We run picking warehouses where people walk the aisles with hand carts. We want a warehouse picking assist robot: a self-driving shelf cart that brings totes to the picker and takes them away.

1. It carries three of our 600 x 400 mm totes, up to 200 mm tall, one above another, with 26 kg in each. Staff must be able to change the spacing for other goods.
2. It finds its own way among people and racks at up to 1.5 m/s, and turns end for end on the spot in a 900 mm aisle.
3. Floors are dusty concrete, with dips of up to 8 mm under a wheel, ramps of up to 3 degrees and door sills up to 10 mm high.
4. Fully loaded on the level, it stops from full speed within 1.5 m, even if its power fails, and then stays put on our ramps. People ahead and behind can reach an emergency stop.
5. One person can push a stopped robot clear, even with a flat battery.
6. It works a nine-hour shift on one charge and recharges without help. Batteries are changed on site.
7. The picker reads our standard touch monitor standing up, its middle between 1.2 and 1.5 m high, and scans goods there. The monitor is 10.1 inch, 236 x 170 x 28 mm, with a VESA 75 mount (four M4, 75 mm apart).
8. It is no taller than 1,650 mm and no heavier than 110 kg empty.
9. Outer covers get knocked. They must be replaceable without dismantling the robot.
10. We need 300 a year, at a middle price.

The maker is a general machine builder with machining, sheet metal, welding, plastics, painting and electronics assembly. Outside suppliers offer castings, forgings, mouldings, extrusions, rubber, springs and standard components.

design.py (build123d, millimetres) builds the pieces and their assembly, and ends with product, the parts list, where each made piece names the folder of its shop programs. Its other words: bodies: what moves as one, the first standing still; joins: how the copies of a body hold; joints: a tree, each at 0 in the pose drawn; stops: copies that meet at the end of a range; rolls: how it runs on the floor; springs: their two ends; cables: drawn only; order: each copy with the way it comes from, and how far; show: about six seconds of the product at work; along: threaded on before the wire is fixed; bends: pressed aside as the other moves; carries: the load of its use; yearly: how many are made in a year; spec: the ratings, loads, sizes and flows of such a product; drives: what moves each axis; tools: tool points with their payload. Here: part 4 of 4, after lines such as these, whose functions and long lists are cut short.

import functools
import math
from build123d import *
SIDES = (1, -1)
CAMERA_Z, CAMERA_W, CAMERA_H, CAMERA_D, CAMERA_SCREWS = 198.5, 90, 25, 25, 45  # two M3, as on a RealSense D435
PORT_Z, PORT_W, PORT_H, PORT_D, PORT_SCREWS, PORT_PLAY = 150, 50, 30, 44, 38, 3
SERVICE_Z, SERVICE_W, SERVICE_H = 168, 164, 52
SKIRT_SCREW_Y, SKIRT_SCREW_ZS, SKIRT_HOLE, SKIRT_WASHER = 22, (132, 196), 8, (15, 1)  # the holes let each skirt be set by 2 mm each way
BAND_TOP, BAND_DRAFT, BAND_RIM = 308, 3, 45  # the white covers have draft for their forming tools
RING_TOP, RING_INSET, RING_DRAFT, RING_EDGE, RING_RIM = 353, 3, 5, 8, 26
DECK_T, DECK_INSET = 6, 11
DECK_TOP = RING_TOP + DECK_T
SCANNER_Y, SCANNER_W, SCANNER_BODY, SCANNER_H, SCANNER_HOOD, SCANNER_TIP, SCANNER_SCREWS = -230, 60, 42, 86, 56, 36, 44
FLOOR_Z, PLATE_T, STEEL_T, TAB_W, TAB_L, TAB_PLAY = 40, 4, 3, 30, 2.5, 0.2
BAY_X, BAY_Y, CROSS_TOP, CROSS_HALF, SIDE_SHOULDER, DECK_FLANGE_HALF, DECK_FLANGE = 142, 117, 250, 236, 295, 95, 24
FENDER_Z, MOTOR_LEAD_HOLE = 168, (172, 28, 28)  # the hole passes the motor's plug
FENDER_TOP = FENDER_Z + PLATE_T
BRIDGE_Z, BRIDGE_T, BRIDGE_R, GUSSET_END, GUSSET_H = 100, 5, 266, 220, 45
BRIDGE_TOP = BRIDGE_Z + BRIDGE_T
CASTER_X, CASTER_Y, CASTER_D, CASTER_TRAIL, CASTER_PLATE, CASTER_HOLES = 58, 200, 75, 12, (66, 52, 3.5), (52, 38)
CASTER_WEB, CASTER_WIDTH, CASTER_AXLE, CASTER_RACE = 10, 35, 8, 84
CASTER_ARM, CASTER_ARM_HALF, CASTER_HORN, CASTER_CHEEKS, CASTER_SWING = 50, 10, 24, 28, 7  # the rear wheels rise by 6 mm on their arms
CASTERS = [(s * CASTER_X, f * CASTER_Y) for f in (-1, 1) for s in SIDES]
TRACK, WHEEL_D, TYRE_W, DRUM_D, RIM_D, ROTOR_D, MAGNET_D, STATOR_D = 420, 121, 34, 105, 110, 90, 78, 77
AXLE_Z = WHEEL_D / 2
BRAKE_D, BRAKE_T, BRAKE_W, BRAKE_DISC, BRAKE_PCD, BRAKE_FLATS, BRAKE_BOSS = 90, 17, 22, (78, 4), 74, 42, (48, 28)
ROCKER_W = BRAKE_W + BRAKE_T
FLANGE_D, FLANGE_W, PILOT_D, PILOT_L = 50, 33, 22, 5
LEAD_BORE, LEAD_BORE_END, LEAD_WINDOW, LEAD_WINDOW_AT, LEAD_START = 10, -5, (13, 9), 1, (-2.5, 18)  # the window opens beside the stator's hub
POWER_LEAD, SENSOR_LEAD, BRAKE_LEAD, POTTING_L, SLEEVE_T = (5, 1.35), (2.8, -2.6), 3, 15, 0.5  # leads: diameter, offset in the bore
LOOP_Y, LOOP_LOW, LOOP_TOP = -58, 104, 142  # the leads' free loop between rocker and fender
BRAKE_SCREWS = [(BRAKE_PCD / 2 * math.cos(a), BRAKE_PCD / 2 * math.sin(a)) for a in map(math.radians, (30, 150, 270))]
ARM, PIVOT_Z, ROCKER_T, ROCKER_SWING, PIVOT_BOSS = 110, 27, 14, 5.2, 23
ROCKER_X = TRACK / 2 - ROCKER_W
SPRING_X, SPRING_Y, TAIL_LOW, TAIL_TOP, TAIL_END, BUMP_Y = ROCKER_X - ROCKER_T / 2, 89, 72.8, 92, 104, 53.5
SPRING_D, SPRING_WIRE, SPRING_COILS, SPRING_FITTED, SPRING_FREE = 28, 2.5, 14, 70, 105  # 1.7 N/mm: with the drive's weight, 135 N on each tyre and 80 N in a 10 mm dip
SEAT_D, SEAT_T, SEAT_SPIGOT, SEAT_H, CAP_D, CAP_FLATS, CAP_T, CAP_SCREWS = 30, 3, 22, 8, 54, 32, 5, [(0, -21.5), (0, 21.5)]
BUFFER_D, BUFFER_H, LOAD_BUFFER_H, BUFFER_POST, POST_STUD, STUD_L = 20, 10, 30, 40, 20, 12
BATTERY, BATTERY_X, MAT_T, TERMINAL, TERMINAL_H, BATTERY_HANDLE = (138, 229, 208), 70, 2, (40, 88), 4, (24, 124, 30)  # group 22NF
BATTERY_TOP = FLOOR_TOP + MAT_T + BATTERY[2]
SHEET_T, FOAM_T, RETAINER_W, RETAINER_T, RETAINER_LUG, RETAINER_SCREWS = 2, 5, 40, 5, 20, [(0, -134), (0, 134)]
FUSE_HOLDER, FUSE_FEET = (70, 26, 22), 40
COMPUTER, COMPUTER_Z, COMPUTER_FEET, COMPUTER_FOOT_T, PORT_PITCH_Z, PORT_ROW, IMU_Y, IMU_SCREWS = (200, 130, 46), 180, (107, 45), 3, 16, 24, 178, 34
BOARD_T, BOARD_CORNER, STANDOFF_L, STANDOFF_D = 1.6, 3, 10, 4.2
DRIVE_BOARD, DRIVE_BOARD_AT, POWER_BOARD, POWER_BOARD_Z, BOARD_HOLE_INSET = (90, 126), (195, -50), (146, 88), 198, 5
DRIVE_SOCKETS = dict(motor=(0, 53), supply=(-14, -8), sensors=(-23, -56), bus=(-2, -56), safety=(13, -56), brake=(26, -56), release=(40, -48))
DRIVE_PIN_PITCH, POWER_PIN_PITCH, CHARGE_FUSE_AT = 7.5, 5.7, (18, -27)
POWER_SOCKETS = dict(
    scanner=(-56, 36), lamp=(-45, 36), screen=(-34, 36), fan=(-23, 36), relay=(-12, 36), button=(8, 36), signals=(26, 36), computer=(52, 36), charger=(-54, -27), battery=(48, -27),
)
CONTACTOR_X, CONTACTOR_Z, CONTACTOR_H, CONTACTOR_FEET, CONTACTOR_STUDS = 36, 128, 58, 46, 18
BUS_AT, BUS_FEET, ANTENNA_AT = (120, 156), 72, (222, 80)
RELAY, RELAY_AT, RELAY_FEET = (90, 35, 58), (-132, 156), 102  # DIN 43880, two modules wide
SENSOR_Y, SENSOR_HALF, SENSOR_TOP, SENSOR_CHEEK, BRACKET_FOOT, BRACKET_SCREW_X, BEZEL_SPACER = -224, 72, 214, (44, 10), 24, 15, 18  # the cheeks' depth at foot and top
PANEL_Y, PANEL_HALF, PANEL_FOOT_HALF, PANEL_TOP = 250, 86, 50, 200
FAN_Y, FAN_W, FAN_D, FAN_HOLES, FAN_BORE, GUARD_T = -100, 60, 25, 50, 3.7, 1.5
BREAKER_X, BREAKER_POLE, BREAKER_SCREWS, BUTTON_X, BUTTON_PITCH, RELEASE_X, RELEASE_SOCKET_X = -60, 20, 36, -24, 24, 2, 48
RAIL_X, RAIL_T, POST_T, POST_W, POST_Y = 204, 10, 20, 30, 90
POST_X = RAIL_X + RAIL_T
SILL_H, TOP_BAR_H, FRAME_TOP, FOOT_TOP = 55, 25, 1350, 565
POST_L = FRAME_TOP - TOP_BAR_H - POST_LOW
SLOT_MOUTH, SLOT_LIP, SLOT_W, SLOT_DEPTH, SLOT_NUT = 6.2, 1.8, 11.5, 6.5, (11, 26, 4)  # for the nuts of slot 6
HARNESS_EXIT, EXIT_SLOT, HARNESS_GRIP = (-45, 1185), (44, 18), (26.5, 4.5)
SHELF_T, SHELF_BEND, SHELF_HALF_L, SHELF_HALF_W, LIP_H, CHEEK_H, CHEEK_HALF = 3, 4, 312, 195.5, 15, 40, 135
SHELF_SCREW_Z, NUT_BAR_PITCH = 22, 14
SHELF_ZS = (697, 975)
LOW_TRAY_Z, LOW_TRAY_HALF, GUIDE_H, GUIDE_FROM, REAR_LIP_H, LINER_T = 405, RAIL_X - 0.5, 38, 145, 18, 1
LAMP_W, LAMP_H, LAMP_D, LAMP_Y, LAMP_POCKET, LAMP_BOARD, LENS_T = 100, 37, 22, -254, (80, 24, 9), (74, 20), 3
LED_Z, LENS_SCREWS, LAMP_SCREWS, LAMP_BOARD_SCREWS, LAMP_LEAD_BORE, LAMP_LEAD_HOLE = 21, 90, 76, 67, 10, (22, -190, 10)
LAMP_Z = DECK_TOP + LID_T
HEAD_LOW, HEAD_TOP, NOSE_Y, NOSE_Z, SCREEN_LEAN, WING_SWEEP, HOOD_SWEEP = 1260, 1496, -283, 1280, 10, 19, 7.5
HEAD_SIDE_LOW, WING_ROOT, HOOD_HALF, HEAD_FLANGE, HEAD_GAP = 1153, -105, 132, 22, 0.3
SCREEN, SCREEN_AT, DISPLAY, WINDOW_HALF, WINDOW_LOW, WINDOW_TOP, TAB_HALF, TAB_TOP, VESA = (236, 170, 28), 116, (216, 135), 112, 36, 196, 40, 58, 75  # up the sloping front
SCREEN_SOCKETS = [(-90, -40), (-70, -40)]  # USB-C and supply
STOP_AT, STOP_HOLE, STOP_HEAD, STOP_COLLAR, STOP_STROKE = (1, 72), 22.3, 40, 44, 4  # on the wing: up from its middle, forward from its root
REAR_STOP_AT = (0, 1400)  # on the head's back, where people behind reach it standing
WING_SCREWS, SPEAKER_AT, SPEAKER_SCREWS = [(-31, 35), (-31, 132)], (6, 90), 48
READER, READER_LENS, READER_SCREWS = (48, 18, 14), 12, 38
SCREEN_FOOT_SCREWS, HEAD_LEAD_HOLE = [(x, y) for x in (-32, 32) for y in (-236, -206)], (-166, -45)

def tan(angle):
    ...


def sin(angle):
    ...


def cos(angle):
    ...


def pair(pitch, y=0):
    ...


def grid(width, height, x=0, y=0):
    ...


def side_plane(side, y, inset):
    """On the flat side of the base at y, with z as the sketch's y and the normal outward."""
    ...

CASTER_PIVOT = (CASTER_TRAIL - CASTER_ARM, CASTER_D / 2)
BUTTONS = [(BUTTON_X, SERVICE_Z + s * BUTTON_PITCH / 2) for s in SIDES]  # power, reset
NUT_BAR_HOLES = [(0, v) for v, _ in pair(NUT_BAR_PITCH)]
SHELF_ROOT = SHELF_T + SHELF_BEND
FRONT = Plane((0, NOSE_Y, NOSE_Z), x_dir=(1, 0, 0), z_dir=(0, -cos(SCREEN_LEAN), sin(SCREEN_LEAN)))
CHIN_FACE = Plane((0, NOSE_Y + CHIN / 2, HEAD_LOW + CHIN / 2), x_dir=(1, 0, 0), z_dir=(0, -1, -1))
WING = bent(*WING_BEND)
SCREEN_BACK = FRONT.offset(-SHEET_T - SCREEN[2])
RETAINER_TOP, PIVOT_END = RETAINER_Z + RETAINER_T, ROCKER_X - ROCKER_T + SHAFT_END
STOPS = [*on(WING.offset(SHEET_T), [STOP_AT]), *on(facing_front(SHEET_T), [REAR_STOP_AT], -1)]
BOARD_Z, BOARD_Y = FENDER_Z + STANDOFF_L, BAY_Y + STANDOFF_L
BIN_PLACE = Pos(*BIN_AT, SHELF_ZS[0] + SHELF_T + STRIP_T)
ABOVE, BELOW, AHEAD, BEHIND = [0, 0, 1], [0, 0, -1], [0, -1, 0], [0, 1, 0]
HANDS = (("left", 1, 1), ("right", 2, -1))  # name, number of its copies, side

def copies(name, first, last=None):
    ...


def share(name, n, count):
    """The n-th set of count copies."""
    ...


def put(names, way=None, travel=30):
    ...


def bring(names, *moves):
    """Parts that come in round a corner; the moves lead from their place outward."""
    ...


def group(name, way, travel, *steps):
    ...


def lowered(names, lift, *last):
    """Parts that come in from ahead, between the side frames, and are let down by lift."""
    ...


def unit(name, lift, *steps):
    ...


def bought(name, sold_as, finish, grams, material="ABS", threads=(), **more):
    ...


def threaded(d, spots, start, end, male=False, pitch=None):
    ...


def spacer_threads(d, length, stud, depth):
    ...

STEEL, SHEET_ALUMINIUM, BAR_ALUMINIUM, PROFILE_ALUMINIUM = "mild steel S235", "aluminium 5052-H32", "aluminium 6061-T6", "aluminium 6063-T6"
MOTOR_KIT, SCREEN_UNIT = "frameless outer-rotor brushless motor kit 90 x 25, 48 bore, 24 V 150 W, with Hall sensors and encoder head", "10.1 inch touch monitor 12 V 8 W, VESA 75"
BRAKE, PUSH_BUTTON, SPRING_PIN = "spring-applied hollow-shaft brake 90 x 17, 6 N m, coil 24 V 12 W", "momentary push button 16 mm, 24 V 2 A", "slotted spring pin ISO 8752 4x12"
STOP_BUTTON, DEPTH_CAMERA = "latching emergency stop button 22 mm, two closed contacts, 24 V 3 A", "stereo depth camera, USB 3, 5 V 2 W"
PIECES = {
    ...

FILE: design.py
    **bought("Stator", MOTOR_KIT, "copper", 660, "electrical steel M270-35A"), **bought("Rotor", MOTOR_KIT, "blackened steel", 290, STEEL),
    **bought("Brake", BRAKE, "zinc steel", 440, STEEL, threaded(4, BRAKE_SCREWS, ROCKER_W, ROCKER_W - 8)), **bought("Brake disc", BRAKE, "dark grey plastic", 32, "phenolic laminate"),
    **bought("Snap ring", "snap ring SB 32 for a 32 mm bore", "blackened steel", 2, "spring steel", flexible=True), **bought("Hub cap", "sealing cap 28 x 4, NBR on steel", "black rubber", 4, "rubber NBR"),
    **bought("Encoder ring", "magnetic encoder ring 62 x 44, 1024 lines", "black plastic", 10), **bought("Stator key", "parallel key DIN 6885 A 6x6x10", "steel", 3, "steel C45"),
    **bought("Axle dowel", SPRING_PIN, "blackened steel", 1, "spring steel"), **bought("Block dowel", SPRING_PIN, "blackened steel", 1, "spring steel"),
    **bought("Buffer post", "hexagon spacer M6 x 40, female and 20 male", "zinc steel", 47, STEEL, spacer_threads(6, BUFFER_POST, POST_STUD, STUD_L + 2)),
    **bought("Bezel spacer", "hexagon spacer M4 x 18, male and female", "aluminium", 2, BAR_ALUMINIUM, spacer_threads(4, BEZEL_SPACER, 6, 9)),
    **bought("Lead potting", "neutral-cure silicone potting compound", "black rubber", 1, "silicone"), **bought("Lead sleeve", "silicone sleeving 10 x 0.5, 8 long", "black rubber", 0.2, "silicone"),
    **bought("Scanner spacer", "spacer 6 x 3.2 x 6", "aluminium", 0.4, BAR_ALUMINIUM),
    **bought("Shaft seal", "radial shaft seal 28x35x4, NBR", "black rubber", 3, "rubber NBR"), **bought("Pivot bush", "flanged plain bush 14x16x12", "dark grey plastic", 1, "acetal (POM)"),
    **bought("Buffer", "rubber buffer 20 x 10 with M6 stud", "black rubber", 9, "rubber NR", threaded(6, [(0, 0)], 0, -STUD_L, True)),
    **bought("Load buffer", "rubber buffer 20 x 30 with M6 stud, 70 Shore A, 68 N/mm", "black rubber", 17, "rubber NR", threaded(6, [(0, 0)], 0, -STUD_L, True)),
    **bought("Battery", "sealed lead-acid battery 12 V 55 Ah, group 22NF, with carrying handle", "dark grey plastic", 16500, threads=threaded(6, [(TERMINAL[0], s * TERMINAL[1]) for s in SIDES], BATTERY[2] + TERMINAL_H, BATTERY[2] - 8)),
    **bought("Cable lug", "ring cable lug 10 mm2, M6", "copper", 5, "copper"), **bought("Terminal cover", "push-on insulating cover for an M6 battery terminal", "black rubber", 4, "rubber EPDM"),
    **bought("Fuse holder", "covered holder with a bolt-down fuse 58 V 50 A, breaking 2 kA", "black plastic", 55, "PA6"),
    **bought("Computer", "fanless computer with radio, CAN, and digital and analogue lines, 9 to 36 V 45 W", "black anodised aluminium", 1700, BAR_ALUMINIUM), **bought("Inertial sensor", "inertial sensor module, USB, 5 V", "orange plastic", 18),
    **bought("Contactor", "sealed DC contactor 100 A with mirror contact, coil 12 V 3 W", "black plastic", 190), **bought("Bus bar", "bus bar with four M5 studs, 100 A", "black plastic", 80),
    **bought("Safety relay", "two-channel safety relay 12 V 2 W, PL d, monitored reset, two instant safety contacts, two delayed by 2 s and one signal contact, with screw lugs", "yellow plastic", 190), **bought("Antenna", "stub antenna 2.4 and 5 GHz with M6 stud", "black plastic", 25, threads=threaded(6, [(0, 0)], 0, -STUD_L, True)),
    **bought("Depth camera", DEPTH_CAMERA, "aluminium", 66, BAR_ALUMINIUM, threaded(3, pair(CAMERA_SCREWS), 0, 5)), **bought("Camera glass", DEPTH_CAMERA, "#2a2860 plastic", 6, "PC"),
    **bought("Charge port", "docking connector 60 V 40 A, two poles and a shorter pilot pole", "#1c1a50 plastic", 80, "PA6", threaded(4, pair(PORT_SCREWS), 0, 11)),
    **bought("Fan", "fan 60 x 25, 12 V 2 W", "black plastic", 60), **bought("Breaker", "two-pole rocker circuit breaker 32 V DC 30 A", "black plastic", 130, threads=threaded(3, [(y, x) for x, y in pair(BREAKER_SCREWS)], 0, -7)),
    **bought("Fan guard", "wire finger guard 60 mm", "chrome", 8, STEEL),
    **bought("Fender grommet", "split rubber grommet for a 28 mm hole in 4 mm", "black rubber", 5, "rubber EPDM"), **bought("Lamp grommet", "split rubber grommet for a 10 mm hole in 3 mm", "black rubber", 1, "rubber EPDM"),
    **bought("Head grommet", "split oval rubber grommet for a 44 x 18 slot in 2 mm", "black rubber", 4, "rubber EPDM"),
    **{k: v for name in ("Power button", "Reset button") for k, v in bought(name, PUSH_BUTTON, "stainless steel", 18, "stainless steel 304", threaded(16, [(0, 0)], 0, -20, True, 1)).items()},
    **bought("Release switch", "key switch 16 mm, two stable positions, one closing and one opening contact, 30 V DC 2 A", "stainless steel", 25, "stainless steel 304", threaded(16, [(0, 0)], 0, -20, True, 1)),
    **bought("Release fuse", "panel fuse holder 16 mm with a fuse 5 x 20, 2 A slow, 32 V DC", "black plastic", 10, "PA6", threaded(16, [(0, 0)], 0, -20, True, 1)),
    **bought("Release socket", "keyed two-pole panel socket 16 mm, 30 V DC 5 A", "black plastic", 12, "PA6", threaded(16, [(0, 0)], 0, -20, True, 1)),
    **bought("Power button nut", "panel nut M16x1", "stainless steel", 4, "stainless steel 304", threaded(16, [(0, 0)], 0, 4, pitch=1)),
    **bought("Stop body", STOP_BUTTON, "#f0b020 plastic", 35, "PA6", threaded(22, [(0, 0)], 0, -14, True, 1)), **bought("Stop head", STOP_BUTTON, "#d0282e plastic", 15, "PA6"),
    **bought("Stop nut", "panel nut M22x1", "black plastic", 2, "PA6", threaded(22, [(0, 0)], 0, 4, pitch=1)),
    **bought("Band post", "hexagon spacer M4 x 45, male and female", "aluminium", 5, BAR_ALUMINIUM, spacer_threads(4, RING_TOP - BAND_TOP, DECK_T - 0.5, 9)),
    **bought("Laser scanner", "planar laser scanner 270 deg 25 m, 12 V 4 W", "#2a22a0 plastic", 250, "PC", threaded(3, grid(SCANNER_SCREWS, SCANNER_SCREWS), 0, -6)),
    **bought("Nut bar", "slot nut with two M4 and a sprung ball for slot 6", "zinc steel", 8, STEEL, threaded(4, NUT_BAR_HOLES, 1.3, -SLOT_NUT[2])),
    **bought("Bin", "open-front storage bin 360 x 290 x 140", "#3f86e6 plastic", 720, "PP", prop=True),
    **bought("Tall bottle", "bottle of shampoo", "#1c1a58 plastic", 420, "HDPE", prop=True), **bought("Round cap", "bottle of shampoo", "#a5c23c plastic", 12, "PP", prop=True),
    **bought("Short bottle", "bottle of shampoo", "#16141e plastic", 320, "HDPE", prop=True), **bought("Red cap", "bottle of shampoo", "#e8303c plastic", 8, "PP", prop=True),
    **bought("Screen case", SCREEN_UNIT, "#2c2a36 plastic", 750, threads=threaded(4, grid(VESA, VESA), 0, 8)), **bought("Display", SCREEN_UNIT, "#f6f8fc plastic", 200, "PC"),
    **bought("Barcode reader", "barcode scan engine, USB, 5 V 1 W", "black plastic", 20, threads=threaded(3, pair(READER_SCREWS), 0, -6)),
    **bought("Speaker", "loudspeaker 40 mm, 8 ohm 3 W", "black plastic", 45, threads=threaded(3, [(y, x) for x, y in pair(SPEAKER_SCREWS)], 0, 6)),
}


def nut_bars(post):
    """The two that slide in a post's rail, the lower first."""
    return [f"Nut bar-{(1, 2, 4, 3)[post - 1] + 4 * shelf}" for shelf in (0, 1)]


def rail_of(post):
    return f"{('Rear', 'Front')[post % 2]} rail-{(post + 1) // 2}"


GOODS = [list(bottle) for bottle in zip([*copies("Tall bottle", 1, 4), "Short bottle-1"], copies("Round cap", 1, 3) + copies("Red cap", 1, 2))]

ON_ROCKER = ("Rocker", "Axle", "Stator key", "Stator hub", "Stator", "Brake", "Cover bearing inner ring", "Drum bearing inner ring", "End washer", "Axle end screw", "Axle dowel", "Lead sleeve", "Lead potting", "Pivot shaft", "Pivot screw", "Spring seat", "Seat screw", "Stop pin")
ON_WHEEL = ("Hub drum", "Hub cover", "Tyre", "Rotor", "Brake disc", "Encoder ring", "Cover bearing outer ring", "Drum bearing outer ring", "Snap ring", "Hub cap", "Shaft seal", "Cover O-ring")
ON_SHELF = {"Shelf": 1, "Shelf bracket": 2, "Shelf screw": 8, "Nut bar": 4, "Shelf nut": 8, "Shelf foot screw": 8, "Grip strip": 2, "Tote stop": 3, "Tote stop screw": 6}
CASTER_FORKS = copies("Caster fork", 1, 2) + copies("Rear caster fork", 1, 2)
CASTER_CARRIERS = ("caster 1 fork", "caster 2 fork", "caster 3 arm", "caster 4 arm")
CASTER_TREADS = copies("Caster wheel", 1, 4) + copies("Rear caster wheel", 1, 4)
CASTER_WHEELS = [(f"caster {n} {hand}", n, CASTER_TREADS[2 * n - 3 + m], s) for n in range(1, 5) for hand, m, s in HANDS]  # name, its caster, its copy, side

BODIES = {
    "frame": [],
    **{f"{hand} rocker": [f"{name}-{n}" for name in ON_ROCKER] + copies("End washer", n + 2) + share("Axle screw", n, 4) + share("Brake screw", n, 3) for hand, n, _ in HANDS},
    **{f"{hand} wheel": [f"{name}-{n}" for name in ON_WHEEL] + share("Hub screw", n, 6) for hand, n, _ in HANDS},
    **{f"caster {n} fork": [fork] for n, fork in enumerate(CASTER_FORKS, 1)},
    **{f"caster {n + 2} arm": copies("Rear caster arm", n) for n in (1, 2)},
    **{f"{name} wheel": [copy] for name, _, copy, _ in CASTER_WHEELS},
    **{body: [copy for name, count in ON_SHELF.items() for copy in share(name, n, count)] for n, body in ((1, "middle shelf"), (2, "upper shelf"))},
    "bin": sum(GOODS, ["Bin-1"]), "head stop": ["Stop head-1"], "rear stop": ["Stop head-2"],
}

JOINS = [
    # The chassis is MIG welded in a jig, on its tabs.
    *([f"{name}-{n}", "Floor plate-1", "weld"] for name in ("Side bulkhead", "Cross bulkhead") for n in (1, 2)),
    *([f"Cross bulkhead-{n}", f"{name}-{m}", "weld"] for name in ("Side bulkhead", "Fender") for n in (1, 2) for m in (1, 2)),
    *([f"{a}-{n}", f"{b}-{n}", "weld"] for a, b in (("Fender", "Side bulkhead"), ("Caster bridge", "Cross bulkhead"), ("Skirt strap", "Fender")) for n in (1, 2)),
    *([nut, host, "press"] for nuts, host in (
        (copies("Deck nut", 1, 3), "Side bulkhead-1"), (copies("Deck nut", 4, 6), "Side bulkhead-2"), (copies("Standoff", 1, 4), "Fender-1"), (copies("Standoff", 5, 8), "Fender-2"),
        (copies("Standoff", 9, 12) + ["Bay nut-1"], "Cross bulkhead-1"), (["Bay nut-2"], "Cross bulkhead-2"), (copies("Block nut", 1, 8), "Floor plate-1"), (copies("Fan nut", 1, 4), "Hatch-1"),
        (copies("Bracket nut", 1, 2) + copies("Bezel nut", 1, 2), "Sensor bracket-1"), (copies("Bracket nut", 3, 4), "Service panel-1"), (copies("Screen foot nut", 1, 4) + copies("Hood nut", 5, 6), "Screen bracket-1"),
        (share("Shelf nut", 1, 8), "Shelf-1"), (share("Shelf nut", 2, 8), "Shelf-2"),
        (copies("Wing clinch nut", 1, 4) + copies("Back nut", 5, 6) + copies("Hood nut", 1, 2), "Head front-1"), (copies("Back nut", 1, 4) + copies("Hood nut", 3, 4), "Head back-1"),
    ) for nut in nuts),
    *([f"{a}-{n}", f"{b}-{n}", how] for n in (1, 2) for a, b, how in (
        ("Cover bearing outer ring", "Hub cover", "press"), ("Drum bearing outer ring", "Hub drum", "press"), ("Shaft seal", "Hub cover", "press"), ("Rotor", "Hub drum", "glue"),
        ("Encoder ring", "Hub drum", "glue"), ("Tyre", "Hub drum", "glue"), ("Pivot shaft", "Rocker", "press"), ("Stop pin", "Rocker", "press"), ("Axle dowel", "Axle", "press"), ("Lead potting", "Axle", "glue"),
        ("Stator", "Stator hub", "glue"), ("Bumper", "Caster bridge", "glue"), ("Lead sleeve", "Axle", "glue"), ("Snap ring", "Hub drum", "snap"), ("Hub cap", "Hub drum", "press"),
    )),
    *([copy, f"Pivot block-{n}", "press"] for n in (1, 2) for copy in copies("Pivot bush", n) + copies("Pivot bush", n + 2) + share("Block dowel", n, 2)),
    *([f"Terminal cover-{n}", f"Terminal screw-{n}", "press"] for n in range(1, 5)),
    *([strip, host, "glue"] for n, host in enumerate(("Shelf-1", "Shelf-2", "Tray liner-1"), 1) for strip in share("Grip strip", n, 2)),
    ["Battery mat-1", "Floor plate-1", "glue"], ["Battery pad-1", "Battery retainer-1", "glue"], ["Slot ceiling-1", "White band-1", "glue"], ["Lap ring-1", "White band-1", "glue"],
    *([bottle, "Bin-1", "rests"] for bottle, _ in GOODS), ["Short bottle-1", "Tall bottle-2", "rests"],
]

# The shelves go anywhere between the foot bars and the head; each has its whole range once the other stands at its far end.
SHELF_LOWEST, SHELF_HIGHEST = FOOT_TOP + SLOT_NUT[1] / 2 - SHELF_SCREW_Z, HEAD_SIDE_LOW - CHEEK_H
SHELF_STACK = round(CHEEK_H - SHELF_BEND + math.sqrt(SHELF_ROOT**2 - SHELF_BEND**2), 1) + 0.1
SHELF_RANGES = [[SHELF_LOWEST - SHELF_ZS[0], SHELF_HIGHEST - SHELF_STACK - SHELF_ZS[0]], [SHELF_LOWEST + SHELF_STACK - SHELF_ZS[1], SHELF_HIGHEST - SHELF_ZS[1]]]
SHELF_FIRST = [{"upper shelf setting": SHELF_RANGES[1][1]}, {"middle shelf setting": SHELF_RANGES[0][0]}]
JOINTS = [
    # The floor holds each rocker against its spring, and above 0 against its load buffer too; the minus half of the range is the droop into a dip.
    *({"name": f"{hand} suspension", "type": "hinge", "on": "frame", "moves": f"{hand} rocker", "at": [s * ROCKER_X, -ARM, PIVOT_Z], "axis": [1, 0, 0], "range": [-ROCKER_SWING, ROCKER_SWING], "holds_by": "load"} for hand, _, s in HANDS),
    *({"name": f"{hand} drive", "type": "hinge", "on": f"{hand} rocker", "moves": f"{hand} wheel", "at": [s * TRACK / 2, 0, AXLE_Z], "axis": [1, 0, 0]} for hand, _, s in HANDS),
    *({"name": f"caster {n} swivel", "type": "hinge", "on": "frame", "moves": f"caster {n} fork", "at": [x, y, BRIDGE_Z - 10], "axis": ABOVE} for n, (x, y) in enumerate(CASTERS, 1)),
    *({"name": f"caster {n} spring", "type": "hinge", "on": f"caster {n} fork", "moves": f"caster {n} arm", "at": [x, y + CASTER_PIVOT[0], CASTER_PIVOT[1]], "axis": [1, 0, 0], "range": [0, CASTER_SWING], "holds_by": "load"} for n, (x, y) in enumerate(CASTERS[2:], 3)),
    *({"name": f"{name} roll", "type": "hinge", "on": CASTER_CARRIERS[n - 1], "moves": f"{name} wheel", "at": [CASTERS[n - 1][0] + s * CASTER_WEB, CASTERS[n - 1][1] + CASTER_TRAIL, CASTER_D / 2], "axis": [1, 0, 0]} for name, n, _, s in CASTER_WHEELS),
    *({"name": f"{name} setting", "type": "slide", "on": "frame", "moves": name, "at": [0, 0, SHELF_ZS[k]], "axis": ABOVE, "range": SHELF_RANGES[k], "after": SHELF_FIRST[k], "holds_by": [f"Shelf bracket-{2 * k + 1}", "Front rail-1"]} for k, name in enumerate(("middle shelf", "upper shelf"))),
    {"name": "bin", "type": "slide", "on": "middle shelf", "moves": "bin", "at": list(BIN_PLACE.position), "axis": [0, cos(3), sin(3)], "range": [0, 2 * SHELF_HALF_L], "loose": True},
    *({"name": f"{name} button", "type": "slide", "on": "frame", "moves": name, "at": list(place.position), "axis": list(-Plane(place).z_dir), "range": [0, STOP_STROKE], "holds_by": [f"Stop head-{n}", f"Stop body-{n}"]} for n, (name, place) in enumerate(zip(("head stop", "rear stop"), STOPS), 1)),
]
END_STOPS = [
    *(stop for hand, n, _ in HANDS for stop in (
        {"joint": f"{hand} suspension", "at": -ROCKER_SWING, "between": [f"Rocker-{n}", f"Buffer-{n}"]},
        {"joint": f"{hand} suspension", "at": ROCKER_SWING, "between": [f"Stop pin-{n}", "Floor plate-1"]},
    )),
    *({"joint": f"caster {n + 2} spring", "at": at, "between": [f"Rear caster arm-{n}", f"Rear caster fork-{n}"]} for n in (1, 2) for at in (0, CASTER_SWING)),
    *({"joint": "middle shelf setting", "at": at, "between": met} for at, met in zip(SHELF_RANGES[0], (["Nut bar-1", "Foot bar-1"], ["Shelf bracket-1", "Shelf bracket-3"]))),
    *({"joint": "upper shelf setting", "at": at, "between": met} for at, met in zip(SHELF_RANGES[1], (["Shelf bracket-3", "Shelf bracket-1"], ["Shelf bracket-3", "Left head side-1"]))),
]


def drive_module(hand, n, s):
    """Each bearing is pressed into its seat by its outer ring, and only slid onto the axle; a mandrel in the axle's end guides the magnets over the stator."""
    out, inward, of = [s, 0, 0], [-s, 0, 0], lambda *names: [f"{name}-{n}" for name in names]
    module, _ = group(
        f"{hand} drive", None, 0,
        put(of("Axle")), put(of("Axle dowel"), inward, 15), put(of("Brake", "Brake disc"), out, 70),
        group(f"{hand} cover", out, 60, put(of("Hub cover")), put(of("Cover bearing inner ring", "Cover bearing outer ring"), out, 12), put(of("Shaft seal"), inward, 10), put(of("Cover O-ring"), out, 12)),
        put(of("Stator key", "Lead sleeve"), ABOVE, 10), group(f"{hand} stator", out, 50, put(of("Stator hub")), put(of("Stator"), out, 35)),
        group(
            f"{hand} drum", out, 60, put(of("Hub drum")), put(of("Drum bearing inner ring", "Drum bearing outer ring"), inward, 50), put(of("Snap ring"), inward, 40),
            put(of("Encoder ring"), inward, 50), put(of("Rotor"), inward, 40), put(of("Tyre"), inward, 40),
        ),
        put(share("Hub screw", n, 6), inward, 30), put(of("End washer"), out, 10), put(of("Axle end screw"), out, 20), put(of("Hub cap"), out, 8), {"put": of("Lead potting"), "in_place": "poured"},
        group(f"{hand} arm", inward, 80, put(of("Rocker")), put(of("Pivot shaft"), inward, 65), put(of("Stop pin"), inward, 16), put(of("Spring seat"), ABOVE, 10), put(of("Seat screw"), ABOVE, 25)),
        put(share("Axle screw", n, 4) + share("Brake screw", n, 3), inward, 25),
        group(f"{hand} block", out, 50, put(of("Pivot block")), put(of("Pivot bush"), inward, 14), put(copies("Pivot bush", n + 2), out, 14), put(share("Block dowel", n, 2), ABOVE, 12)),
        put(copies("End washer", n + 2), out, 8), put(of("Pivot screw"), out, 20),
    )
    return [
        module, bring([f"@{hand} drive"], (0, 0, -5), (130 * s, 0, 0)), put(share("Block screw", n, 4), BELOW, 35),
        put(of("Spring"), ABOVE, 130), bring(of("Spring cap"), (0, 0, 130), (120 * s, 0, 0)), put(share("Cap screw", n, 2), ABOVE, 50),
    ]


def side_frame(hand, n, s):
    inward, steps = [-s, 0, 0], []
    for post in (2 * n - 1, 2 * n):
        nuts = [put([nut], ABOVE, FRAME_TOP - FOOT_TOP) for nut in nut_bars(post)]
        steps += [put(copies("Foot bar", post), inward, 20), put(share("Foot bar screw", post, 2), inward, 16), *group(f"rail {post}", inward, 20, put([rail_of(post)]), *nuts), put(share("Rail screw", post, 5), inward, 16)]
    return group(
        f"{hand} side frame", ABOVE, 30,
        put(copies("Sill", n)), put(share("Post", n, 2), ABOVE), put(share("Post screw", n, 4), BELOW, 75),
        put([f"Dark panel-{n}", f"Silver panel-{n}", f"Edge strip-{n}"], ABOVE, POST_L + 5), put(copies("Top bar", n), ABOVE), put(share("Post screw", n + 2, 4), ABOVE, 45), *steps,
    )


def shelf_steps(n):
    """The brackets go onto the rails first, and the shelf is laid on their feet."""
    brackets = [put(share(name, 2 * n - 2 + m, count), [-s, 0, 0], 14) for _, m, s in HANDS for name, count in (("Shelf bracket", 1), ("Shelf screw", 4))]
    shelf = unit(f"shelf {n}", 5, put(copies("Shelf", n)), put(share("Shelf nut", n, 8) + share("Grip strip", n, 2) + share("Tote stop", n, 3), ABOVE, 20), put(share("Tote stop screw", n, 6), BELOW, 15))
    return [*brackets, *shelf, put(share("Shelf foot screw", n, 8), BELOW, 12)]


WING_OUT = {s: [s * WING.z_dir.X, WING.z_dir.Y, 0] for s in SIDES}
ORDER = [
    put("Floor plate-1"), put(copies("Block nut", 1, 8), ABOVE, 6),
    *(step for hand, n, _ in HANDS for step in group(f"{hand} bulkhead", ABOVE, 30, put(copies("Side bulkhead", n)), put(share("Deck nut", n, 3), BELOW, 8))),
    *group("rear bulkhead", ABOVE, 220, put("Cross bulkhead-1"), put(copies("Standoff", 9, 12), AHEAD, 14), put("Bay nut-1", BELOW, 6)),
    *group("front bulkhead", ABOVE, 220, put("Cross bulkhead-2"), put("Bay nut-2", BELOW, 6)),
    *(step for hand, n, s in HANDS for step in group(f"{hand} fender", [s, 0, 0], 110, put(copies("Fender", n)), put(share("Standoff", n, 4), BELOW, 14))),
    put("Caster bridge-1", BEHIND), put("Caster bridge-2", AHEAD), *(put(copies("Skirt strap", n), [s, 0, 0], 10) for _, n, s in HANDS),
    put("Bumper-1", BEHIND), put("Bumper-2", AHEAD),
    *(put([f"Caster plate-{n}", f"Caster fork-{n}", *share("Caster wheel", n, 2)], BELOW, 105) for n in (1, 2)),
    *(put([f"Rear caster plate-{n}", f"Rear caster fork-{n}", f"Rear caster arm-{n}", *share("Rear caster wheel", n, 2)], BELOW, 105) for n in (1, 2)), put(copies("Caster screw", 1, 16), BELOW, 10),
    put(copies("Antenna", 1, 2) + copies("Buffer", 1, 2), ABOVE, 14), put(copies("Lock nut", 1, 2), BELOW, 45), *(bring(copies("Lock nut", n + 2), (0, 0, -15), (120 * s, 0, 0)) for _, n, s in HANDS),
    put(copies("Buffer post", 1, 2), BELOW, 22), put(copies("Load buffer", 1, 2), BELOW, 14), *(bring(copies("Lock nut", n + 4), (0, 0, 60), (120 * s, 0, 0)) for _, n, s in HANDS),
    *(step for hand in HANDS for step in drive_module(*hand)), put(copies("Fender grommet", 1, 2), ABOVE, 100),
    *(bring(names, (0, 0, 50), (120 * s, 0, 0)) for _, n, s in HANDS for names in (copies("Drive board", n), share("Board screw", n, 4))),
    put(copies("Contactor", 1, 2), BEHIND, 20), put(copies("Contactor screw", 1, 4), BEHIND, 60),
    put("Power board-1", BEHIND), put(copies("Board screw", 9, 12), BEHIND, 10), put("Bus bar-1|Safety relay-1", BEHIND), put(copies("Relay screw", 1, 4), BEHIND, 10),
    put("Battery mat-1", ABOVE, 320),
    put("Computer-1", AHEAD, 60), put(copies("Computer screw", 1, 4), AHEAD, 10), put("Inertial sensor-1", ABOVE), put(copies("Sensor screw", 1, 2), ABOVE, 10),
    *group(
        "sensors", ABOVE, 20, put("Sensor bracket-1"), put(copies("Bracket nut", 1, 2), ABOVE, 6), put(copies("Bezel nut", 1, 2), BEHIND, 6), put("Depth camera-1|Camera glass-1", AHEAD), put("Charge port-1", AHEAD),
        put(copies("Camera screw", 1, 2) + copies("Port screw", 1, 2), BEHIND, 12), put(copies("Bezel spacer", 1, 2), AHEAD, 10), put("Camera bezel-1", AHEAD, 10), put(copies("Bezel screw", 1, 2), AHEAD, 10),
    ),
    *group(
        "service", ABOVE, 20, put("Service panel-1"), put(copies("Bracket nut", 3, 4), ABOVE, 6), put("Power button-1|Reset button-1|Release switch-1|Release fuse-1|Release socket-1", BEHIND, 40),
        put(copies("Power button nut", 1, 5), AHEAD, 45), put("Breaker-1", AHEAD), put(copies("Breaker screw", 1, 2), BEHIND, 10),
    ),
    put(copies("Bracket screw", 1, 4), BELOW, 12),
    # Top ring and white band are closed rings, so they go on and come off with the deck.
    *group(
        "top", ABOVE, 150, put("Deck-1"), put(copies("Tray spacer", 1, 4), ABOVE), *(side_frame(*hand) for hand in HANDS), put(copies("Sill screw", 1, 8) + copies("Foot screw", 1, 8), BELOW, 25),
        put("Top ring-1", BELOW, 100), put(copies("Ring screw", 1, 6) + copies("Band post", 1, 4), BELOW, 12),
        group("band", BELOW, 60, put("White band-1"), put("Lap ring-1", BELOW, 35), put("Slot ceiling-1", ABOVE, 10)), put(copies("Band screw", 1, 4), BELOW, 12),
    ),
    put(copies("Deck screw", 1, 6), ABOVE, 20),
    # The head goes in before the shelves tie the side frames, whose tops then spring aside with 10 N for 0.3 mm.
    *(put(share("Head screw", n, 2), [-s, 0, 0], 20) for _, n, s in HANDS),
    *group(
        "head", ABOVE, 210, put("Head front-1"), *(put(share("Wing clinch nut", n, 2), [-c for c in WING_OUT[s]], 6) for _, n, s in HANDS), put(copies("Back nut", 5, 6), AHEAD, 6), put(copies("Hood nut", 1, 2), BELOW, 6),
        put("Head grommet-2", ABOVE, 8), put("Barcode reader-1", -CHIN_FACE.z_dir, 12), put(copies("Reader screw", 1, 2), CHIN_FACE.z_dir, 8),
        group("screen", BEHIND, 100, put("Screen bracket-1"), put(copies("Screen foot nut", 1, 4), ABOVE, 6), put(copies("Hood nut", 5, 6), BELOW, 6), put("Screen case-1|Display-1", FRONT.z_dir), put(copies("Screen screw", 1, 4), -FRONT.z_dir, 10)),
        put(copies("Screen foot screw", 1, 4), BELOW, 10),
        group("stop side", WING_OUT[1], 60, put("Left head side-1"), put("Stop body-1|Stop head-1", WING_OUT[1], 50), put("Stop nut-1", [-c for c in WING_OUT[1]], 45)),
        group("speaker side", WING_OUT[-1], 60, put("Right head side-1"), put("Head grommet-1", [1, 0, 0], 8), put("Speaker-1", [-c for c in WING_OUT[-1]], 20), put(copies("Speaker screw", 1, 2), WING_OUT[-1], 10)),
        *(put(share("Wing screw", n, 2), WING_OUT[s], 10) for _, n, s in HANDS),
        group("back", BEHIND, 140, put("Head back-1"), *(put(share("Back nut", n, 2), [-s, 0, 0], 6) for _, n, s in HANDS), put(copies("Hood nut", 3, 4), BELOW, 6), put("Cross bar-1", BEHIND), put("Stop body-2|Stop head-2", BEHIND, 50), put("Stop nut-2", AHEAD, 45)),
        *(put(share("Back screw", n, 2) + copies("Cross bar screw", n), [s, 0, 0], 18) for _, n, s in HANDS), put(copies("Back screw", 5, 6), BEHIND, 10),
        put("Hood-1", ABOVE, 160), put(copies("Hood screw", 1, 6), ABOVE, 10),
    ),
    *(bring(copies("Head screw", 2 * n + 3 + k), (-20 * s, 0, 0), (0, -300 * way, 0)) for _, n, s in HANDS for k, way in enumerate(SIDES)),
    *shelf_steps(1), *shelf_steps(2),
    # What is changed in service goes in last, through the deck, with the frame standing; the poles are joined once all steel is in, and the link's fuse after that.
    *(lowered(copies("Battery", n), 365) for n in (1, 2)),
    *unit("retainer", 160, put("Battery retainer-1"), put("Battery pad-1", BELOW, 10), put("Fuse holder-1", ABOVE), put(copies("Fuse screw", 1, 2), ABOVE, 10)), lowered(copies("Bay screw", 1, 2), 160),
    *(lowered(copies(name, 1, 4), 160) for name in ("Cable lug", "Terminal screw", "Terminal cover")),
    *unit(
        "scanner", 100, put("Scanner plate-1"), put("Lamp grommet-1", ABOVE, 8), put(copies("Scanner spacer", 1, 4), BELOW, 8), put("Laser scanner-1", BELOW), put(copies("Scanner screw", 1, 4), ABOVE, 14),
        group("lamp", ABOVE, 20, put("Lamp housing-1"), put("Lamp board-1", AHEAD, 15), put(copies("Lamp board screw", 1, 2), AHEAD, 18), put("Lamp lens-1", AHEAD, 10), put(copies("Lens screw", 1, 2), AHEAD, 12)),
        put(copies("Lamp screw", 1, 2), BELOW, 15),
    ),
    *unit("hatch", 80, put("Hatch-1"), put(copies("Fan nut", 1, 4), ABOVE, 6), put("Fan-1", BELOW), put("Fan guard-1", BELOW), put(copies("Fan screw", 1, 4), BELOW, 40)),
    lowered(copies("Lid screw", 1, 12), 55),
    *unit("low tray", 5, put("Low tray-1"), put("Tray liner-1", ABOVE, 40), put(copies("Grip strip", 5, 6), ABOVE, 40)), lowered(copies("Tray screw", 1, 4), 45),
    put("Front skirt-1", AHEAD, 300), put("Rear skirt-1", BEHIND, 300),
    *(put(share("Skirt screw", k, 2), side_plane(s, y, 0).z_dir, 10) for k, (y, s) in enumerate(((y, s) for y in (-SKIRT_SCREW_Y, SKIRT_SCREW_Y) for s in SIDES), 1)),
    *unit("goods", 20, put("Bin-1"), *(put(bottle, ABOVE, 230) for bottle in GOODS)),
]


def cable(d, colour, *corners, carried=()):
    """A cable along corners, each rounded to four diameters; carried names the bodies of its first points."""
    points = [Vector(c) for c in corners]
    legs = [b - a for a, b in zip(points, points[1:])]
    room = [leg.length * (0.95 if k in (0, len(legs) - 1) else 0.49) for k, leg in enumerate(legs)]
    through = [(points[0], legs[0])]
    for k, corner in enumerate(points[1:-1]):
        back = min(4 * d * tan(legs[k].get_angle(legs[k + 1]) / 2), *room[k : k + 2])
        through += [(corner - legs[k].normalized() * back, legs[k]), (corner + legs[k + 1].normalized() * back, legs[k + 1])]
    bodies = [*carried, *["frame"] * (len(through) + 1)]
    rounded = lambda v, digits: [round(c, digits) for c in v]
    return {"d": d, "finish": colour + " rubber", "through": [[body, rounded(at, 2), rounded(way.normalized(), 4)] for body, (at, way) in zip(bodies, [*through, (points[-1], legs[-1])])]}


def to_drive(side, socket, z, pin=0):
    """Down from height z into a socket of a drive board."""
    x, y = side * DRIVE_BOARD_AT[0] + DRIVE_SOCKETS[socket][0] + pin * DRIVE_PIN_PITCH / 2, DRIVE_BOARD_AT[1] + DRIVE_SOCKETS[socket][1]
    return (x, y, z), (x, y, BOARD_Z + BOARD_T)


def to_power(socket, y, pin=0):
    """Forward from y into a socket of the power board."""
    x, z = -POWER_SOCKETS[socket][0] - pin * POWER_PIN_PITCH / 2, POWER_BOARD_Z + POWER_SOCKETS[socket][1]
    return (x, y, z), (x, BOARD_Y + BOARD_T, z)


def from_power(socket, y, z):
    """Out of a socket of the power board to y, and on to height z."""
    corner, plug = to_power(socket, y)
    return plug, corner, (*corner[:2], z)


def computer_port(side, k, x):
    """From x into port k, counted up from the middle of the computer's left or right end."""
    z = COMPUTER_Z + k * PORT_PITCH_Z
    return (side * x, PORT_Y, z), (side * (COMPUTER[0] / 2 - 1), PORT_Y, z)


def to_computer(side, k, y, z):
    """From y forward at height z, outside the battery bay, and down to port k."""
    x = TRUNK_X - TRUNK_PITCH * k
    return (side * x, y, z), (side * x, PORT_Y, z), *computer_port(side, k, x)


def up_the_mast(lane, turn_z):
    """Through the deck and the right side frame, into the head."""
    x, slot_y, exit_y = -POST_X - POST_T / 2, LANE_PITCH * lane, HARNESS_EXIT[0] + LANE_PITCH * lane
    return (x, slot_y, lane_z(lane)), (x, slot_y, 600), (x, exit_y, 1000), (x, exit_y, HARNESS_EXIT[1]), (HEAD_LEAD_HOLE[0], exit_y, HARNESS_EXIT[1]), (HEAD_LEAD_HOLE[0], exit_y, turn_z)


def from_computer(lane):
    """From a port in the computer's right end to the foot of the mast."""
    way = to_computer(-1, 1 - lane, LANE_PITCH * lane, TRUNK_Z)
    return *reversed(way), (*way[0][:2], lane_z(lane))


def lane_z(lane):
    return 326 + LANE_PITCH * lane


def plugged(plane, spot, reach, side=1):
    """Along plane's normal into a socket at spot."""
    return [Vector(side * v.X, v.Y, v.Z) for v in (plane.from_local_coords((*spot, -reach)), plane.from_local_coords(spot))]


def through_fender(s, start, low, wider, spot, top):
    """From x = start at height low: forward in a free loop, back, and up through the fender's grommet, at spot from its middle."""
    x, y, turn_y, high = s * (MOTOR_LEAD_HOLE[0] + spot[0]), MOTOR_LEAD_HOLE[1] + spot[1], LOOP_Y - wider, LOOP_TOP + wider
    return (s * start, turn_y, low), ((s * start + x) / 2, turn_y, high), (x, y, high), (x, y, top)


def motor_lead(hand, s, d, beside, spot, socket, top):
    """From the stator's block through the axle's window and bore, up beside the rocker and round its loop, to a socket of the drive board."""
    (start, radius), rise, wider = LEAD_START, ROCKER_W + PILOT_L + 16, -2 * beside
    inside = [(s * (TRACK / 2 - w), beside, AXLE_Z + z) for w, z in ((start, radius), (start, 0), (rise, 0), (rise, LOOP_LOW - wider - AXLE_Z))]
    return cable(d, "black", *inside, *through_fender(s, TRACK / 2 - rise, LOOP_LOW - wider, wider, spot, top), *to_drive(s, socket, top), carried=[f"{hand} rocker"] * 5)


def brake_lead(hand, s):
    x, rim = ROCKER_X + 9, AXLE_Z + BRAKE_D / 2
    return cable(BRAKE_LEAD, "black", (s * x, 0, rim), (s * x, 0, rim + 14), *through_fender(s, x, rim + 14, 5, (1.7, -2), 208), *to_drive(s, "brake", 208), carried=[f"{hand} rocker"] * 2)


PORT_Y, TRUNK_X, TRUNK_Z, TRUNK_PITCH, LANE_PITCH = -BAY_Y - STEEL_T - PORT_ROW, 180, 254, 6, 5.5
LUG_Z, LUG_END, FAN_LEAD_Z, REAR_WALL_Y = BATTERY_TOP + TERMINAL_H + 4, 22, DECK_TOP - FAN_D + 6, BAY_Y + STEEL_T
POLE_X, BUS_Y, RELAY_Y, CONTACTOR_END = BATTERY_X + TERMINAL[0], REAR_WALL_Y + 24, REAR_WALL_Y + 20, REAR_WALL_Y + CONTACTOR_H
STUD_Y, STUD_LOW, STUD_TOP = CONTACTOR_END + 5, CONTACTOR_Z - CONTACTOR_STUDS / 2, CONTACTOR_Z + CONTACTOR_STUDS / 2
MAIN_POLE, CHARGE_POLE, BREAKER_TOP, BUTTON_END = BREAKER_X - BREAKER_POLE / 2, BREAKER_X + BREAKER_POLE / 2, SERVICE_Z + 24, PANEL_Y - 30
(_, UPPER_Z), (_, LOWER_Z) = BUTTONS
SCREEN_PORTS = Plane(SCREEN_BACK.location * Pos(0, SCREEN_AT, 1))
BREAKER_Y, RELAY_TOP, RELAY_LOW, RELAY_FACE, SCANNER_Z = PANEL_Y - STEEL_T - 34, RELAY_AT[1] + RELAY[1] / 2, RELAY_AT[1] - RELAY[1] / 2, REAR_WALL_Y + RELAY[2], RING_TOP - 22
RELAY_X, MAST_X = RELAY_AT[0], -POST_X - POST_T / 2

# Rails
#   24 V, 30 A: two 12 V batteries in series, with a 50 A fuse in their link; 10 mm2 through the 30 A breaker, which also protects the 2.5 mm2 branches; the bus bar is the return.
#   24 V for the drives, 29 A peak: from the breaker through both contactors in series, 2.5 mm2 to each drive board, whose soft start charges its capacitors with 2 A.
#   24 V, switched, 7.5 A fused: from the breaker through the power board's latch, for the computer (9 to 36 V) and the 12 V converter. The power button sets the latch;
#     the computer, or batteries under 21 V, drop it. Then every load is off, the contactors are open and the brakes are on, until the button is pressed again.
#   24 V for the brake release, 2 A fused: from the batteries' side of the breaker through the key switch to each drive board's release input. It needs no relay, contactor or computer.
#     When the batteries are flat, a 24 V hand pack feeds the key switch through the release socket. A diode in the socket's lead keeps the batteries, at up to 29 V on the dock,
#     from charging it; one in the fuse's lead keeps its current out of the batteries,
#     and a second core in the release leads takes it back from both boards.
#   12 V, 2 A of 5 A: the power board's converter, for screen, scanner, lamp, fan, safety relay and the contactors' coils; it stays 12 V on the dock.
#   5 V: the computer's USB ports for depth camera, inertial sensor and barcode reader; each drive board for its Hall sensors and encoder.
#   Charging, 29 V 17 A: from the charge port, 2 x 2.5 mm2, through the breaker's second pole to the power board's charge switch, shunt and 25 A fuse; so the breaker isolates both sources.
#     The switch conducts only while the port's short pilot pole is mated. The computer reads the pilot and the current, and ends the charge before the robot backs off.
# Drivers and inputs
#   Each hub motor, 5.5 A rated and 14 A peak: three half bridges with push-pull gate drivers on its drive board, by 3 x 1 mm2 through its axle.
#   Hall sensors and encoder: a seven-core lead beside it, to the drive board's controller. Each drive board has a CAN cable to the computer, with 12 V on its fourth core.
#   Each brake, 0.5 A to lift and 0.25 A to hold off: a two-core lead to its drive board's brake output, whose 40 V clamp drops it quickly.
# Scanner: Ethernet to the computer. Screen. Loudspeaker: the computer's audio output. Antennas: coaxial leads.
#   Both stop buttons, and the release key's opening contact, open both channels of the safety relay; the stop is of category 1. An instant contact for each drive board
#     drops its brake and makes its controller brake with the motor; after 2 s the two delayed contacts drop the contactors. The computer stays on, and reads the signal contact.
#   The relay pulls in again only on the reset button, which is in series with both contactors' mirror contacts, so that a welded contactor is found.
# Each cable is one line, whatever its cores; its plugs, the mast's sleeve and the ties along the bulkheads are left out
CABLES = [
    # Batteries, breaker, contactors and bus bar
    *(cable(6.5, "black", (s * (POLE_X - LUG_END), -TERMINAL[1], LUG_Z), (s * 62, -TERMINAL[1], LUG_Z), (s * FUSE_HOLDER[0] / 2, -TERMINAL[1], RETAINER_TOP + 8)) for s in SIDES),

    cable(6.5, "red", (-POLE_X, TERMINAL[1] + LUG_END, LUG_Z), (-POLE_X, BREAKER_Y, LUG_Z), (MAIN_POLE, BREAKER_Y, LUG_Z), (MAIN_POLE, BREAKER_Y, BREAKER_TOP)),
    cable(6.5, "red", (BREAKER_X - BREAKER_POLE, 228, SERVICE_Z - 18), (-106, 228, SERVICE_Z - 18), (-106, STUD_Y, STUD_TOP), (-CONTACTOR_X - 5.5, STUD_Y, STUD_TOP)),
    cable(6.5, "red", (5.5 - CONTACTOR_X, STUD_Y, STUD_LOW), (CONTACTOR_X - 5.5, STUD_Y, STUD_LOW)),
    cable(6.5, "black", (POLE_X, TERMINAL[1] + LUG_END, LUG_Z), (POLE_X, 180, LUG_Z), (BUS_AT[0] - 7.5, 180, BUS_AT[1]), (BUS_AT[0] - 7.5, BUS_Y, BUS_AT[1])),
    cable(4, "red", (CONTACTOR_X + 5.5, STUD_Y, STUD_TOP), (120, STUD_Y, STUD_TOP), (198, 160, STUD_TOP), (198, 160, 226), (198, 60, 226), *to_drive(1, "supply", 226, -1)),
    cable(4, "black", (BUS_AT[0] + 22.5, BUS_Y, BUS_AT[1]), (BUS_AT[0] + 22.5, 178, BUS_AT[1]), (BUS_AT[0] + 22.5, 178, 232), (205, 125, 232), (205, 60, 232), *to_drive(1, "supply", 232, 1)),
    cable(4, "red", (CONTACTOR_X, STUD_Y + 5, STUD_TOP), (CONTACTOR_X, 205, STUD_TOP), (70, 205, STUD_TOP), (70, 205, 274), (-120, 205, 274), (-208, 110, 274), *to_drive(-1, "supply", 274, -1)),
    cable(4, "black", (BUS_AT[0] + 7.5, BUS_Y, BUS_AT[1]), (BUS_AT[0] + 7.5, 205, BUS_AT[1]), (BUS_AT[0] + 7.5, 205, 282), (-115, 205, 282), (-200, 110, 282), *to_drive(-1, "supply", 282, 1)),
    cable(4, "red", (MAIN_POLE, BREAKER_Y - 10, SERVICE_Z - 18), (MAIN_POLE, 188, SERVICE_Z - 18), *to_power("battery", 165, 1)),
    cable(4, "black", (BUS_AT[0] - 22.5, BUS_Y, BUS_AT[1]), (BUS_AT[0] - 22.5, 188, BUS_AT[1]), (60, 188, 168), *to_power("battery", 188, -1)),
    # Charge port, the breaker's second pole, power board
    cable(7, "orange", (0, SENSOR_Y, PORT_Z), (0, -179, PORT_Z), (160, -179, PORT_Z), (160, -179, TRUNK_Z), (160, -90, TRUNK_Z), (160, -10, 292), (160, 165, 292), (90, 220, 292), (CHARGE_POLE, 220, 292), (CHARGE_POLE, 220, BREAKER_TOP)),
    cable(7, "orange", (CHARGE_POLE, BREAKER_Y - 10, SERVICE_Z + 18), (CHARGE_POLE, 176, SERVICE_Z + 18), *to_power("charger", 176)),
    # Brake release: the breaker's battery side, fuse, key switch, both drive boards, the hand pack's socket
    cable(3, "red", (MAIN_POLE, 228, BREAKER_TOP), (MAIN_POLE, 228, 208), (22, 228, 208), (22, 228, LOWER_Z), (RELEASE_X + 6.5, 228, LOWER_Z)),
    cable(3, "red", (RELEASE_X, BUTTON_END, LOWER_Z), (RELEASE_X, 208, LOWER_Z), (RELEASE_X, 208, UPPER_Z), (RELEASE_X, BUTTON_END, UPPER_Z)),
    cable(3, "red", (RELEASE_X, 222, UPPER_Z + 6.5), (RELEASE_X, 222, 248), (132, 222, 248), (211, 130, 248), (211, 0, 248), *to_drive(1, "release", 248)),
    cable(3, "red", (RELEASE_X, 235, UPPER_Z + 8), (RELEASE_X, 235, 248), (-105, 235, 248), (-156, 170, 260), (-156, 0, 260), *to_drive(-1, "release", 260)),
    cable(3, "red", (RELEASE_SOCKET_X - 7.7, 235, SERVICE_Z + 2), (RELEASE_X + 7.7, 235, UPPER_Z - 2)),
    # Drives
    *(motor_lead(hand, s, *POWER_LEAD, (0, 1.7), "motor", 219) for hand, _, s in HANDS),
    *(motor_lead(hand, s, *SENSOR_LEAD, (-1.7, -2), "sensors", 213) for hand, _, s in HANDS),
    *(brake_lead(hand, s) for hand, _, s in HANDS),
    *(cable(4, "purple", *reversed(to_drive(s, "bus", 228)), *to_computer(s, -2, 0, 228)[1:]) for s in SIDES),
    # Computer and sensors
    *(cable(2.5, "black", (s * ANTENNA_AT[0], ANTENNA_AT[1] - 10, FENDER_TOP + 7), (s * ANTENNA_AT[0], 40, FENDER_TOP + 7), (s * ANTENNA_AT[0], 40, 242), *to_computer(s, 0, -20, 242)) for s in SIDES),
    cable(4, "blue", (0, SENSOR_Y, CAMERA_Z), (0, -190, CAMERA_Z), (135, -190, CAMERA_Z), *computer_port(1, 2, 135)),
    cable(5, "green", (0, SCANNER_Y + SCANNER_W / 2 + 14, SCANNER_Z), (0, PORT_Y, SCANNER_Z), (42, PORT_Y, SCANNER_Z), (42, PORT_Y, TRUNK_Z + 5), (135, PORT_Y, TRUNK_Z + 5), *computer_port(1, 3, 135)),
    cable(2.5, "grey", (13, -IMU_Y, BRIDGE_TOP + 6), (35, -IMU_Y + 4, BRIDGE_TOP + 6), (70, PORT_Y, BRIDGE_TOP + 5), (135, PORT_Y, BRIDGE_TOP + 5), *computer_port(1, -3, 135)),
    # Power board
    cable(4, "black", *from_power("computer", 196, TRUNK_Z + 14), (174, 190, TRUNK_Z + 14), (174, 100, TRUNK_Z), *to_computer(1, 1, 0, TRUNK_Z)[1:]),
    cable(3, "grey", *from_power("signals", 168, TRUNK_Z + 22), (186, 168, TRUNK_Z + 22), (186, 100, TRUNK_Z), *to_computer(1, -1, 0, TRUNK_Z)[1:]),
    cable(4, "black", *from_power("scanner", 160, SCANNER_Z), (183, 130, SCANNER_Z), (183, -140, SCANNER_Z), (18, -175, SCANNER_Z), (18, SCANNER_Y + SCANNER_W / 2, SCANNER_Z)),
    cable(3, "black", *from_power("lamp", 160, 339), (190, 135, 339), (190, -145, 339), (*LAMP_LEAD_HOLE[:2], 339), (*LAMP_LEAD_HOLE[:2], LAMP_Z + LED_Z), (0, -212, LAMP_Z + LED_Z), (0, LAMP_Y + LAMP_POCKET[2], LAMP_Z + LED_Z)),
    cable(3, "black", *from_power("fan", 160, 315), (23, 40, 315), (60, -20, 315), (0, -40, FAN_LEAD_Z), (0, FAN_Y + FAN_W / 2, FAN_LEAD_Z)),  # with slack to lay the hatch aside
    cable(3, "black", *reversed(to_power("button", 205)), (BUTTON_X, 205, UPPER_Z), (BUTTON_X, BUTTON_END, UPPER_Z)),
    # Stop circuit: supply, both coils, the loop through both mirror contacts and the reset button, key switch, both drive boards, signal to the computer
    cable(3, "yellow", *reversed(to_power("relay", 160)), (12, 160, 208), (RELAY_X + 38, RELAY_Y + 14, 208), (RELAY_X + 38, RELAY_Y + 14, RELAY_TOP)),
    cable(3, "yellow", (RELAY_X + 30, RELAY_Y, RELAY_LOW), (RELAY_X + 30, RELAY_Y, CONTACTOR_Z), (-CONTACTOR_X - 20, RELAY_Y, CONTACTOR_Z)),
    cable(3, "yellow", (RELAY_X + 20, RELAY_Y + 7, RELAY_LOW), (RELAY_X + 20, RELAY_Y + 7, 112), (-90, 198, 112), (-10, 198, 112), (CONTACTOR_X - 14, 198, CONTACTOR_Z), (CONTACTOR_X - 14, CONTACTOR_END, CONTACTOR_Z)),
    cable(3, "yellow", (RELAY_X + 38, RELAY_Y + 14, RELAY_LOW), (RELAY_X + 38, RELAY_Y + 14, CONTACTOR_Z), (-CONTACTOR_X - 20, RELAY_Y + 14, CONTACTOR_Z)),
    cable(3, "yellow", (20 - CONTACTOR_X, RELAY_Y + 14, CONTACTOR_Z), (CONTACTOR_X - 20, RELAY_Y + 14, CONTACTOR_Z)),
    cable(3, "yellow", (CONTACTOR_X + 14, CONTACTOR_END, CONTACTOR_Z), (CONTACTOR_X + 14, 206, CONTACTOR_Z), (BUTTON_X, 206, CONTACTOR_Z), (BUTTON_X, 206, LOWER_Z), (BUTTON_X, BUTTON_END, LOWER_Z)),
    cable(3, "yellow", (RELAY_X + 15, RELAY_FACE, 160), (RELAY_X + 15, 197, 160), (BUTTON_X - 4, 197, 160), (BUTTON_X - 4, BUTTON_END, 160)),
    cable(3, "yellow", (RELAY_X + 5, RELAY_FACE, 168), (RELAY_X + 5, 196, 168), (-70, 196, 175), (30, 196, 175), (30, 223, UPPER_Z), (RELEASE_X + 6.5, 223, UPPER_Z)),
    cable(3, "yellow", (RELAY_X, RELAY_Y, RELAY_TOP), (RELAY_X, RELAY_Y, 299), (206, RELAY_Y, 299), (206, -40, 270), *to_drive(1, "safety", 240)),
    cable(3, "yellow", (RELAY_X - 38, RELAY_Y, RELAY_TOP), (RELAY_X - 38, RELAY_Y, 236), (-194, 110, 236), (-194, -60, 234), *to_drive(-1, "safety", 234)),
    cable(3, "grey", (RELAY_X - 30, RELAY_Y + 10, RELAY_TOP), (RELAY_X - 30, RELAY_Y + 10, TRUNK_Z), *to_computer(-1, -1, 100, TRUNK_Z)),
    # Mast: loudspeaker, barcode reader, screen, head stop button and, from there, the rear one
    cable(3, "black", *from_computer(-2), *up_the_mast(-2, 1305), *plugged(WING.offset(-22), SPEAKER_AT, 25, -1)),
    cable(3, "black", *from_computer(-1), *up_the_mast(-1, 1315), (-70, -130, 1315), (-70, NOSE_Y + 16, HEAD_LOW + 17), (-READER[0] / 2, NOSE_Y + 16, HEAD_LOW + 17)),
    cable(4.5, "black", *from_computer(0), *up_the_mast(0, 1325), (-95, -90, 1335), *plugged(SCREEN_PORTS, SCREEN_SOCKETS[0], 50)),
    cable(4, "black", *from_power("screen", 160, lane_z(1)), (-150, 150, lane_z(1)), (MAST_X, 100, lane_z(1)), *up_the_mast(1, 1332), (-75, -70, 1332), *plugged(SCREEN_PORTS, SCREEN_SOCKETS[1], 50)),
    cable(4, "black", (RELAY_X - 20, RELAY_Y - 8, RELAY_TOP), (RELAY_X - 20, RELAY_Y - 8, lane_z(2)), (MAST_X, 110, lane_z(2)), *up_the_mast(2, 1338), (40, -60, 1338), *plugged(WING.offset(SHEET_T - 42), STOP_AT, 40)),
    cable(3, "black", *reversed(plugged(WING.offset(SHEET_T - 42), (STOP_AT[0] + 7, STOP_AT[1]), 25)), (REAR_STOP_AT[0], -75, REAR_STOP_AT[1]), (REAR_STOP_AT[0], SHEET_T - 42, REAR_STOP_AT[1])),
]

product = {
    "name": "Warehouse picking assist robot",
    "yearly": 300,
    "pieces": PIECES,
    "bodies": BODIES,
    "joins": JOINS,
    "joints": JOINTS,
    "stops": END_STOPS,
    "bends": [[f"Load buffer-{n}", f"Rocker-{n}"] for n in (1, 2)],
    "springs": [{"copy": f"Spring-{n}", "from": [f"{hand} rocker", [s * SPRING_X, SPRING_Y, TAIL_TOP + SEAT_T]], "to": ["frame", [s * SPRING_X, SPRING_Y, TAIL_TOP + SEAT_T + SPRING_FITTED]]} for hand, n, s in HANDS],
    "drives": [{"joint": f"{hand} drive", "by": [f"Stator-{n}", f"Rotor-{n}"], "rated": 4, "peak": 10, "speed": 1420, "brake": True} for hand, n, _ in HANDS],
    "rolls": {"along": AHEAD, "wheels": [*([f"{hand} drive", f"Tyre-{n}"] for hand, n, _ in HANDS), *([f"{name} roll", copy] for name, _, copy, _ in CASTER_WHEELS)]},
    # The drive wheels carry 270 N empty and 750 N loaded. The controller starts at 0.5 m/s2 and stops at 1 m/s2, which lifts no caster even with every level's load against the tote stops.
    # The brakes alone give 198 N: loaded, they stop it from 1.5 m/s in 1 m, with under half a degree of pitch, and hold it on 4 degrees 1.7 times over.
    # Loaded, it climbs 5 mm from rest, forward or backward; higher steps need a run-up or a ramp.
    "tools": [{"on": name, "at": [0, 0, z + 100], "payload_kg": 26} for name, z in zip(("Low tray-1", "Shelf-1", "Shelf-2"), (LOW_TRAY_Z, *SHELF_ZS))],
    "carries": [{"on": [name], "newtons": 255} for name in ("Tray liner-1", "Shelf-1", "Shelf-2")],
    "cables": CABLES,
    "order": ORDER,
    "show": [
        {"light": True, "seconds": 0.3},
        {"move": {"roll": 700}, "seconds": 1.8},
        {"move": {"upper shelf setting": 85, "middle shelf setting": -100}, "seconds": 1},
        {"move": {"left suspension": 4, "right suspension": 4}, "seconds": 0.3},
        {"move": {"left suspension": 0, "right suspension": 0}, "seconds": 0.3},
        {"move": {"upper shelf setting": 0, "middle shelf setting": 0, **{f"caster {n} swivel": 180 for n in range(1, 5)}}, "seconds": 1},
        {"move": {"roll": 0}, "seconds": 1.8},
    ],
    "spec": {"size": [None, None, HEAD_TOP], "grams": 90000, "volts": 24, "watts": 110, "run_hours": 9, "mates": [["Screen bracket-1", "VESA 75"]]},
}
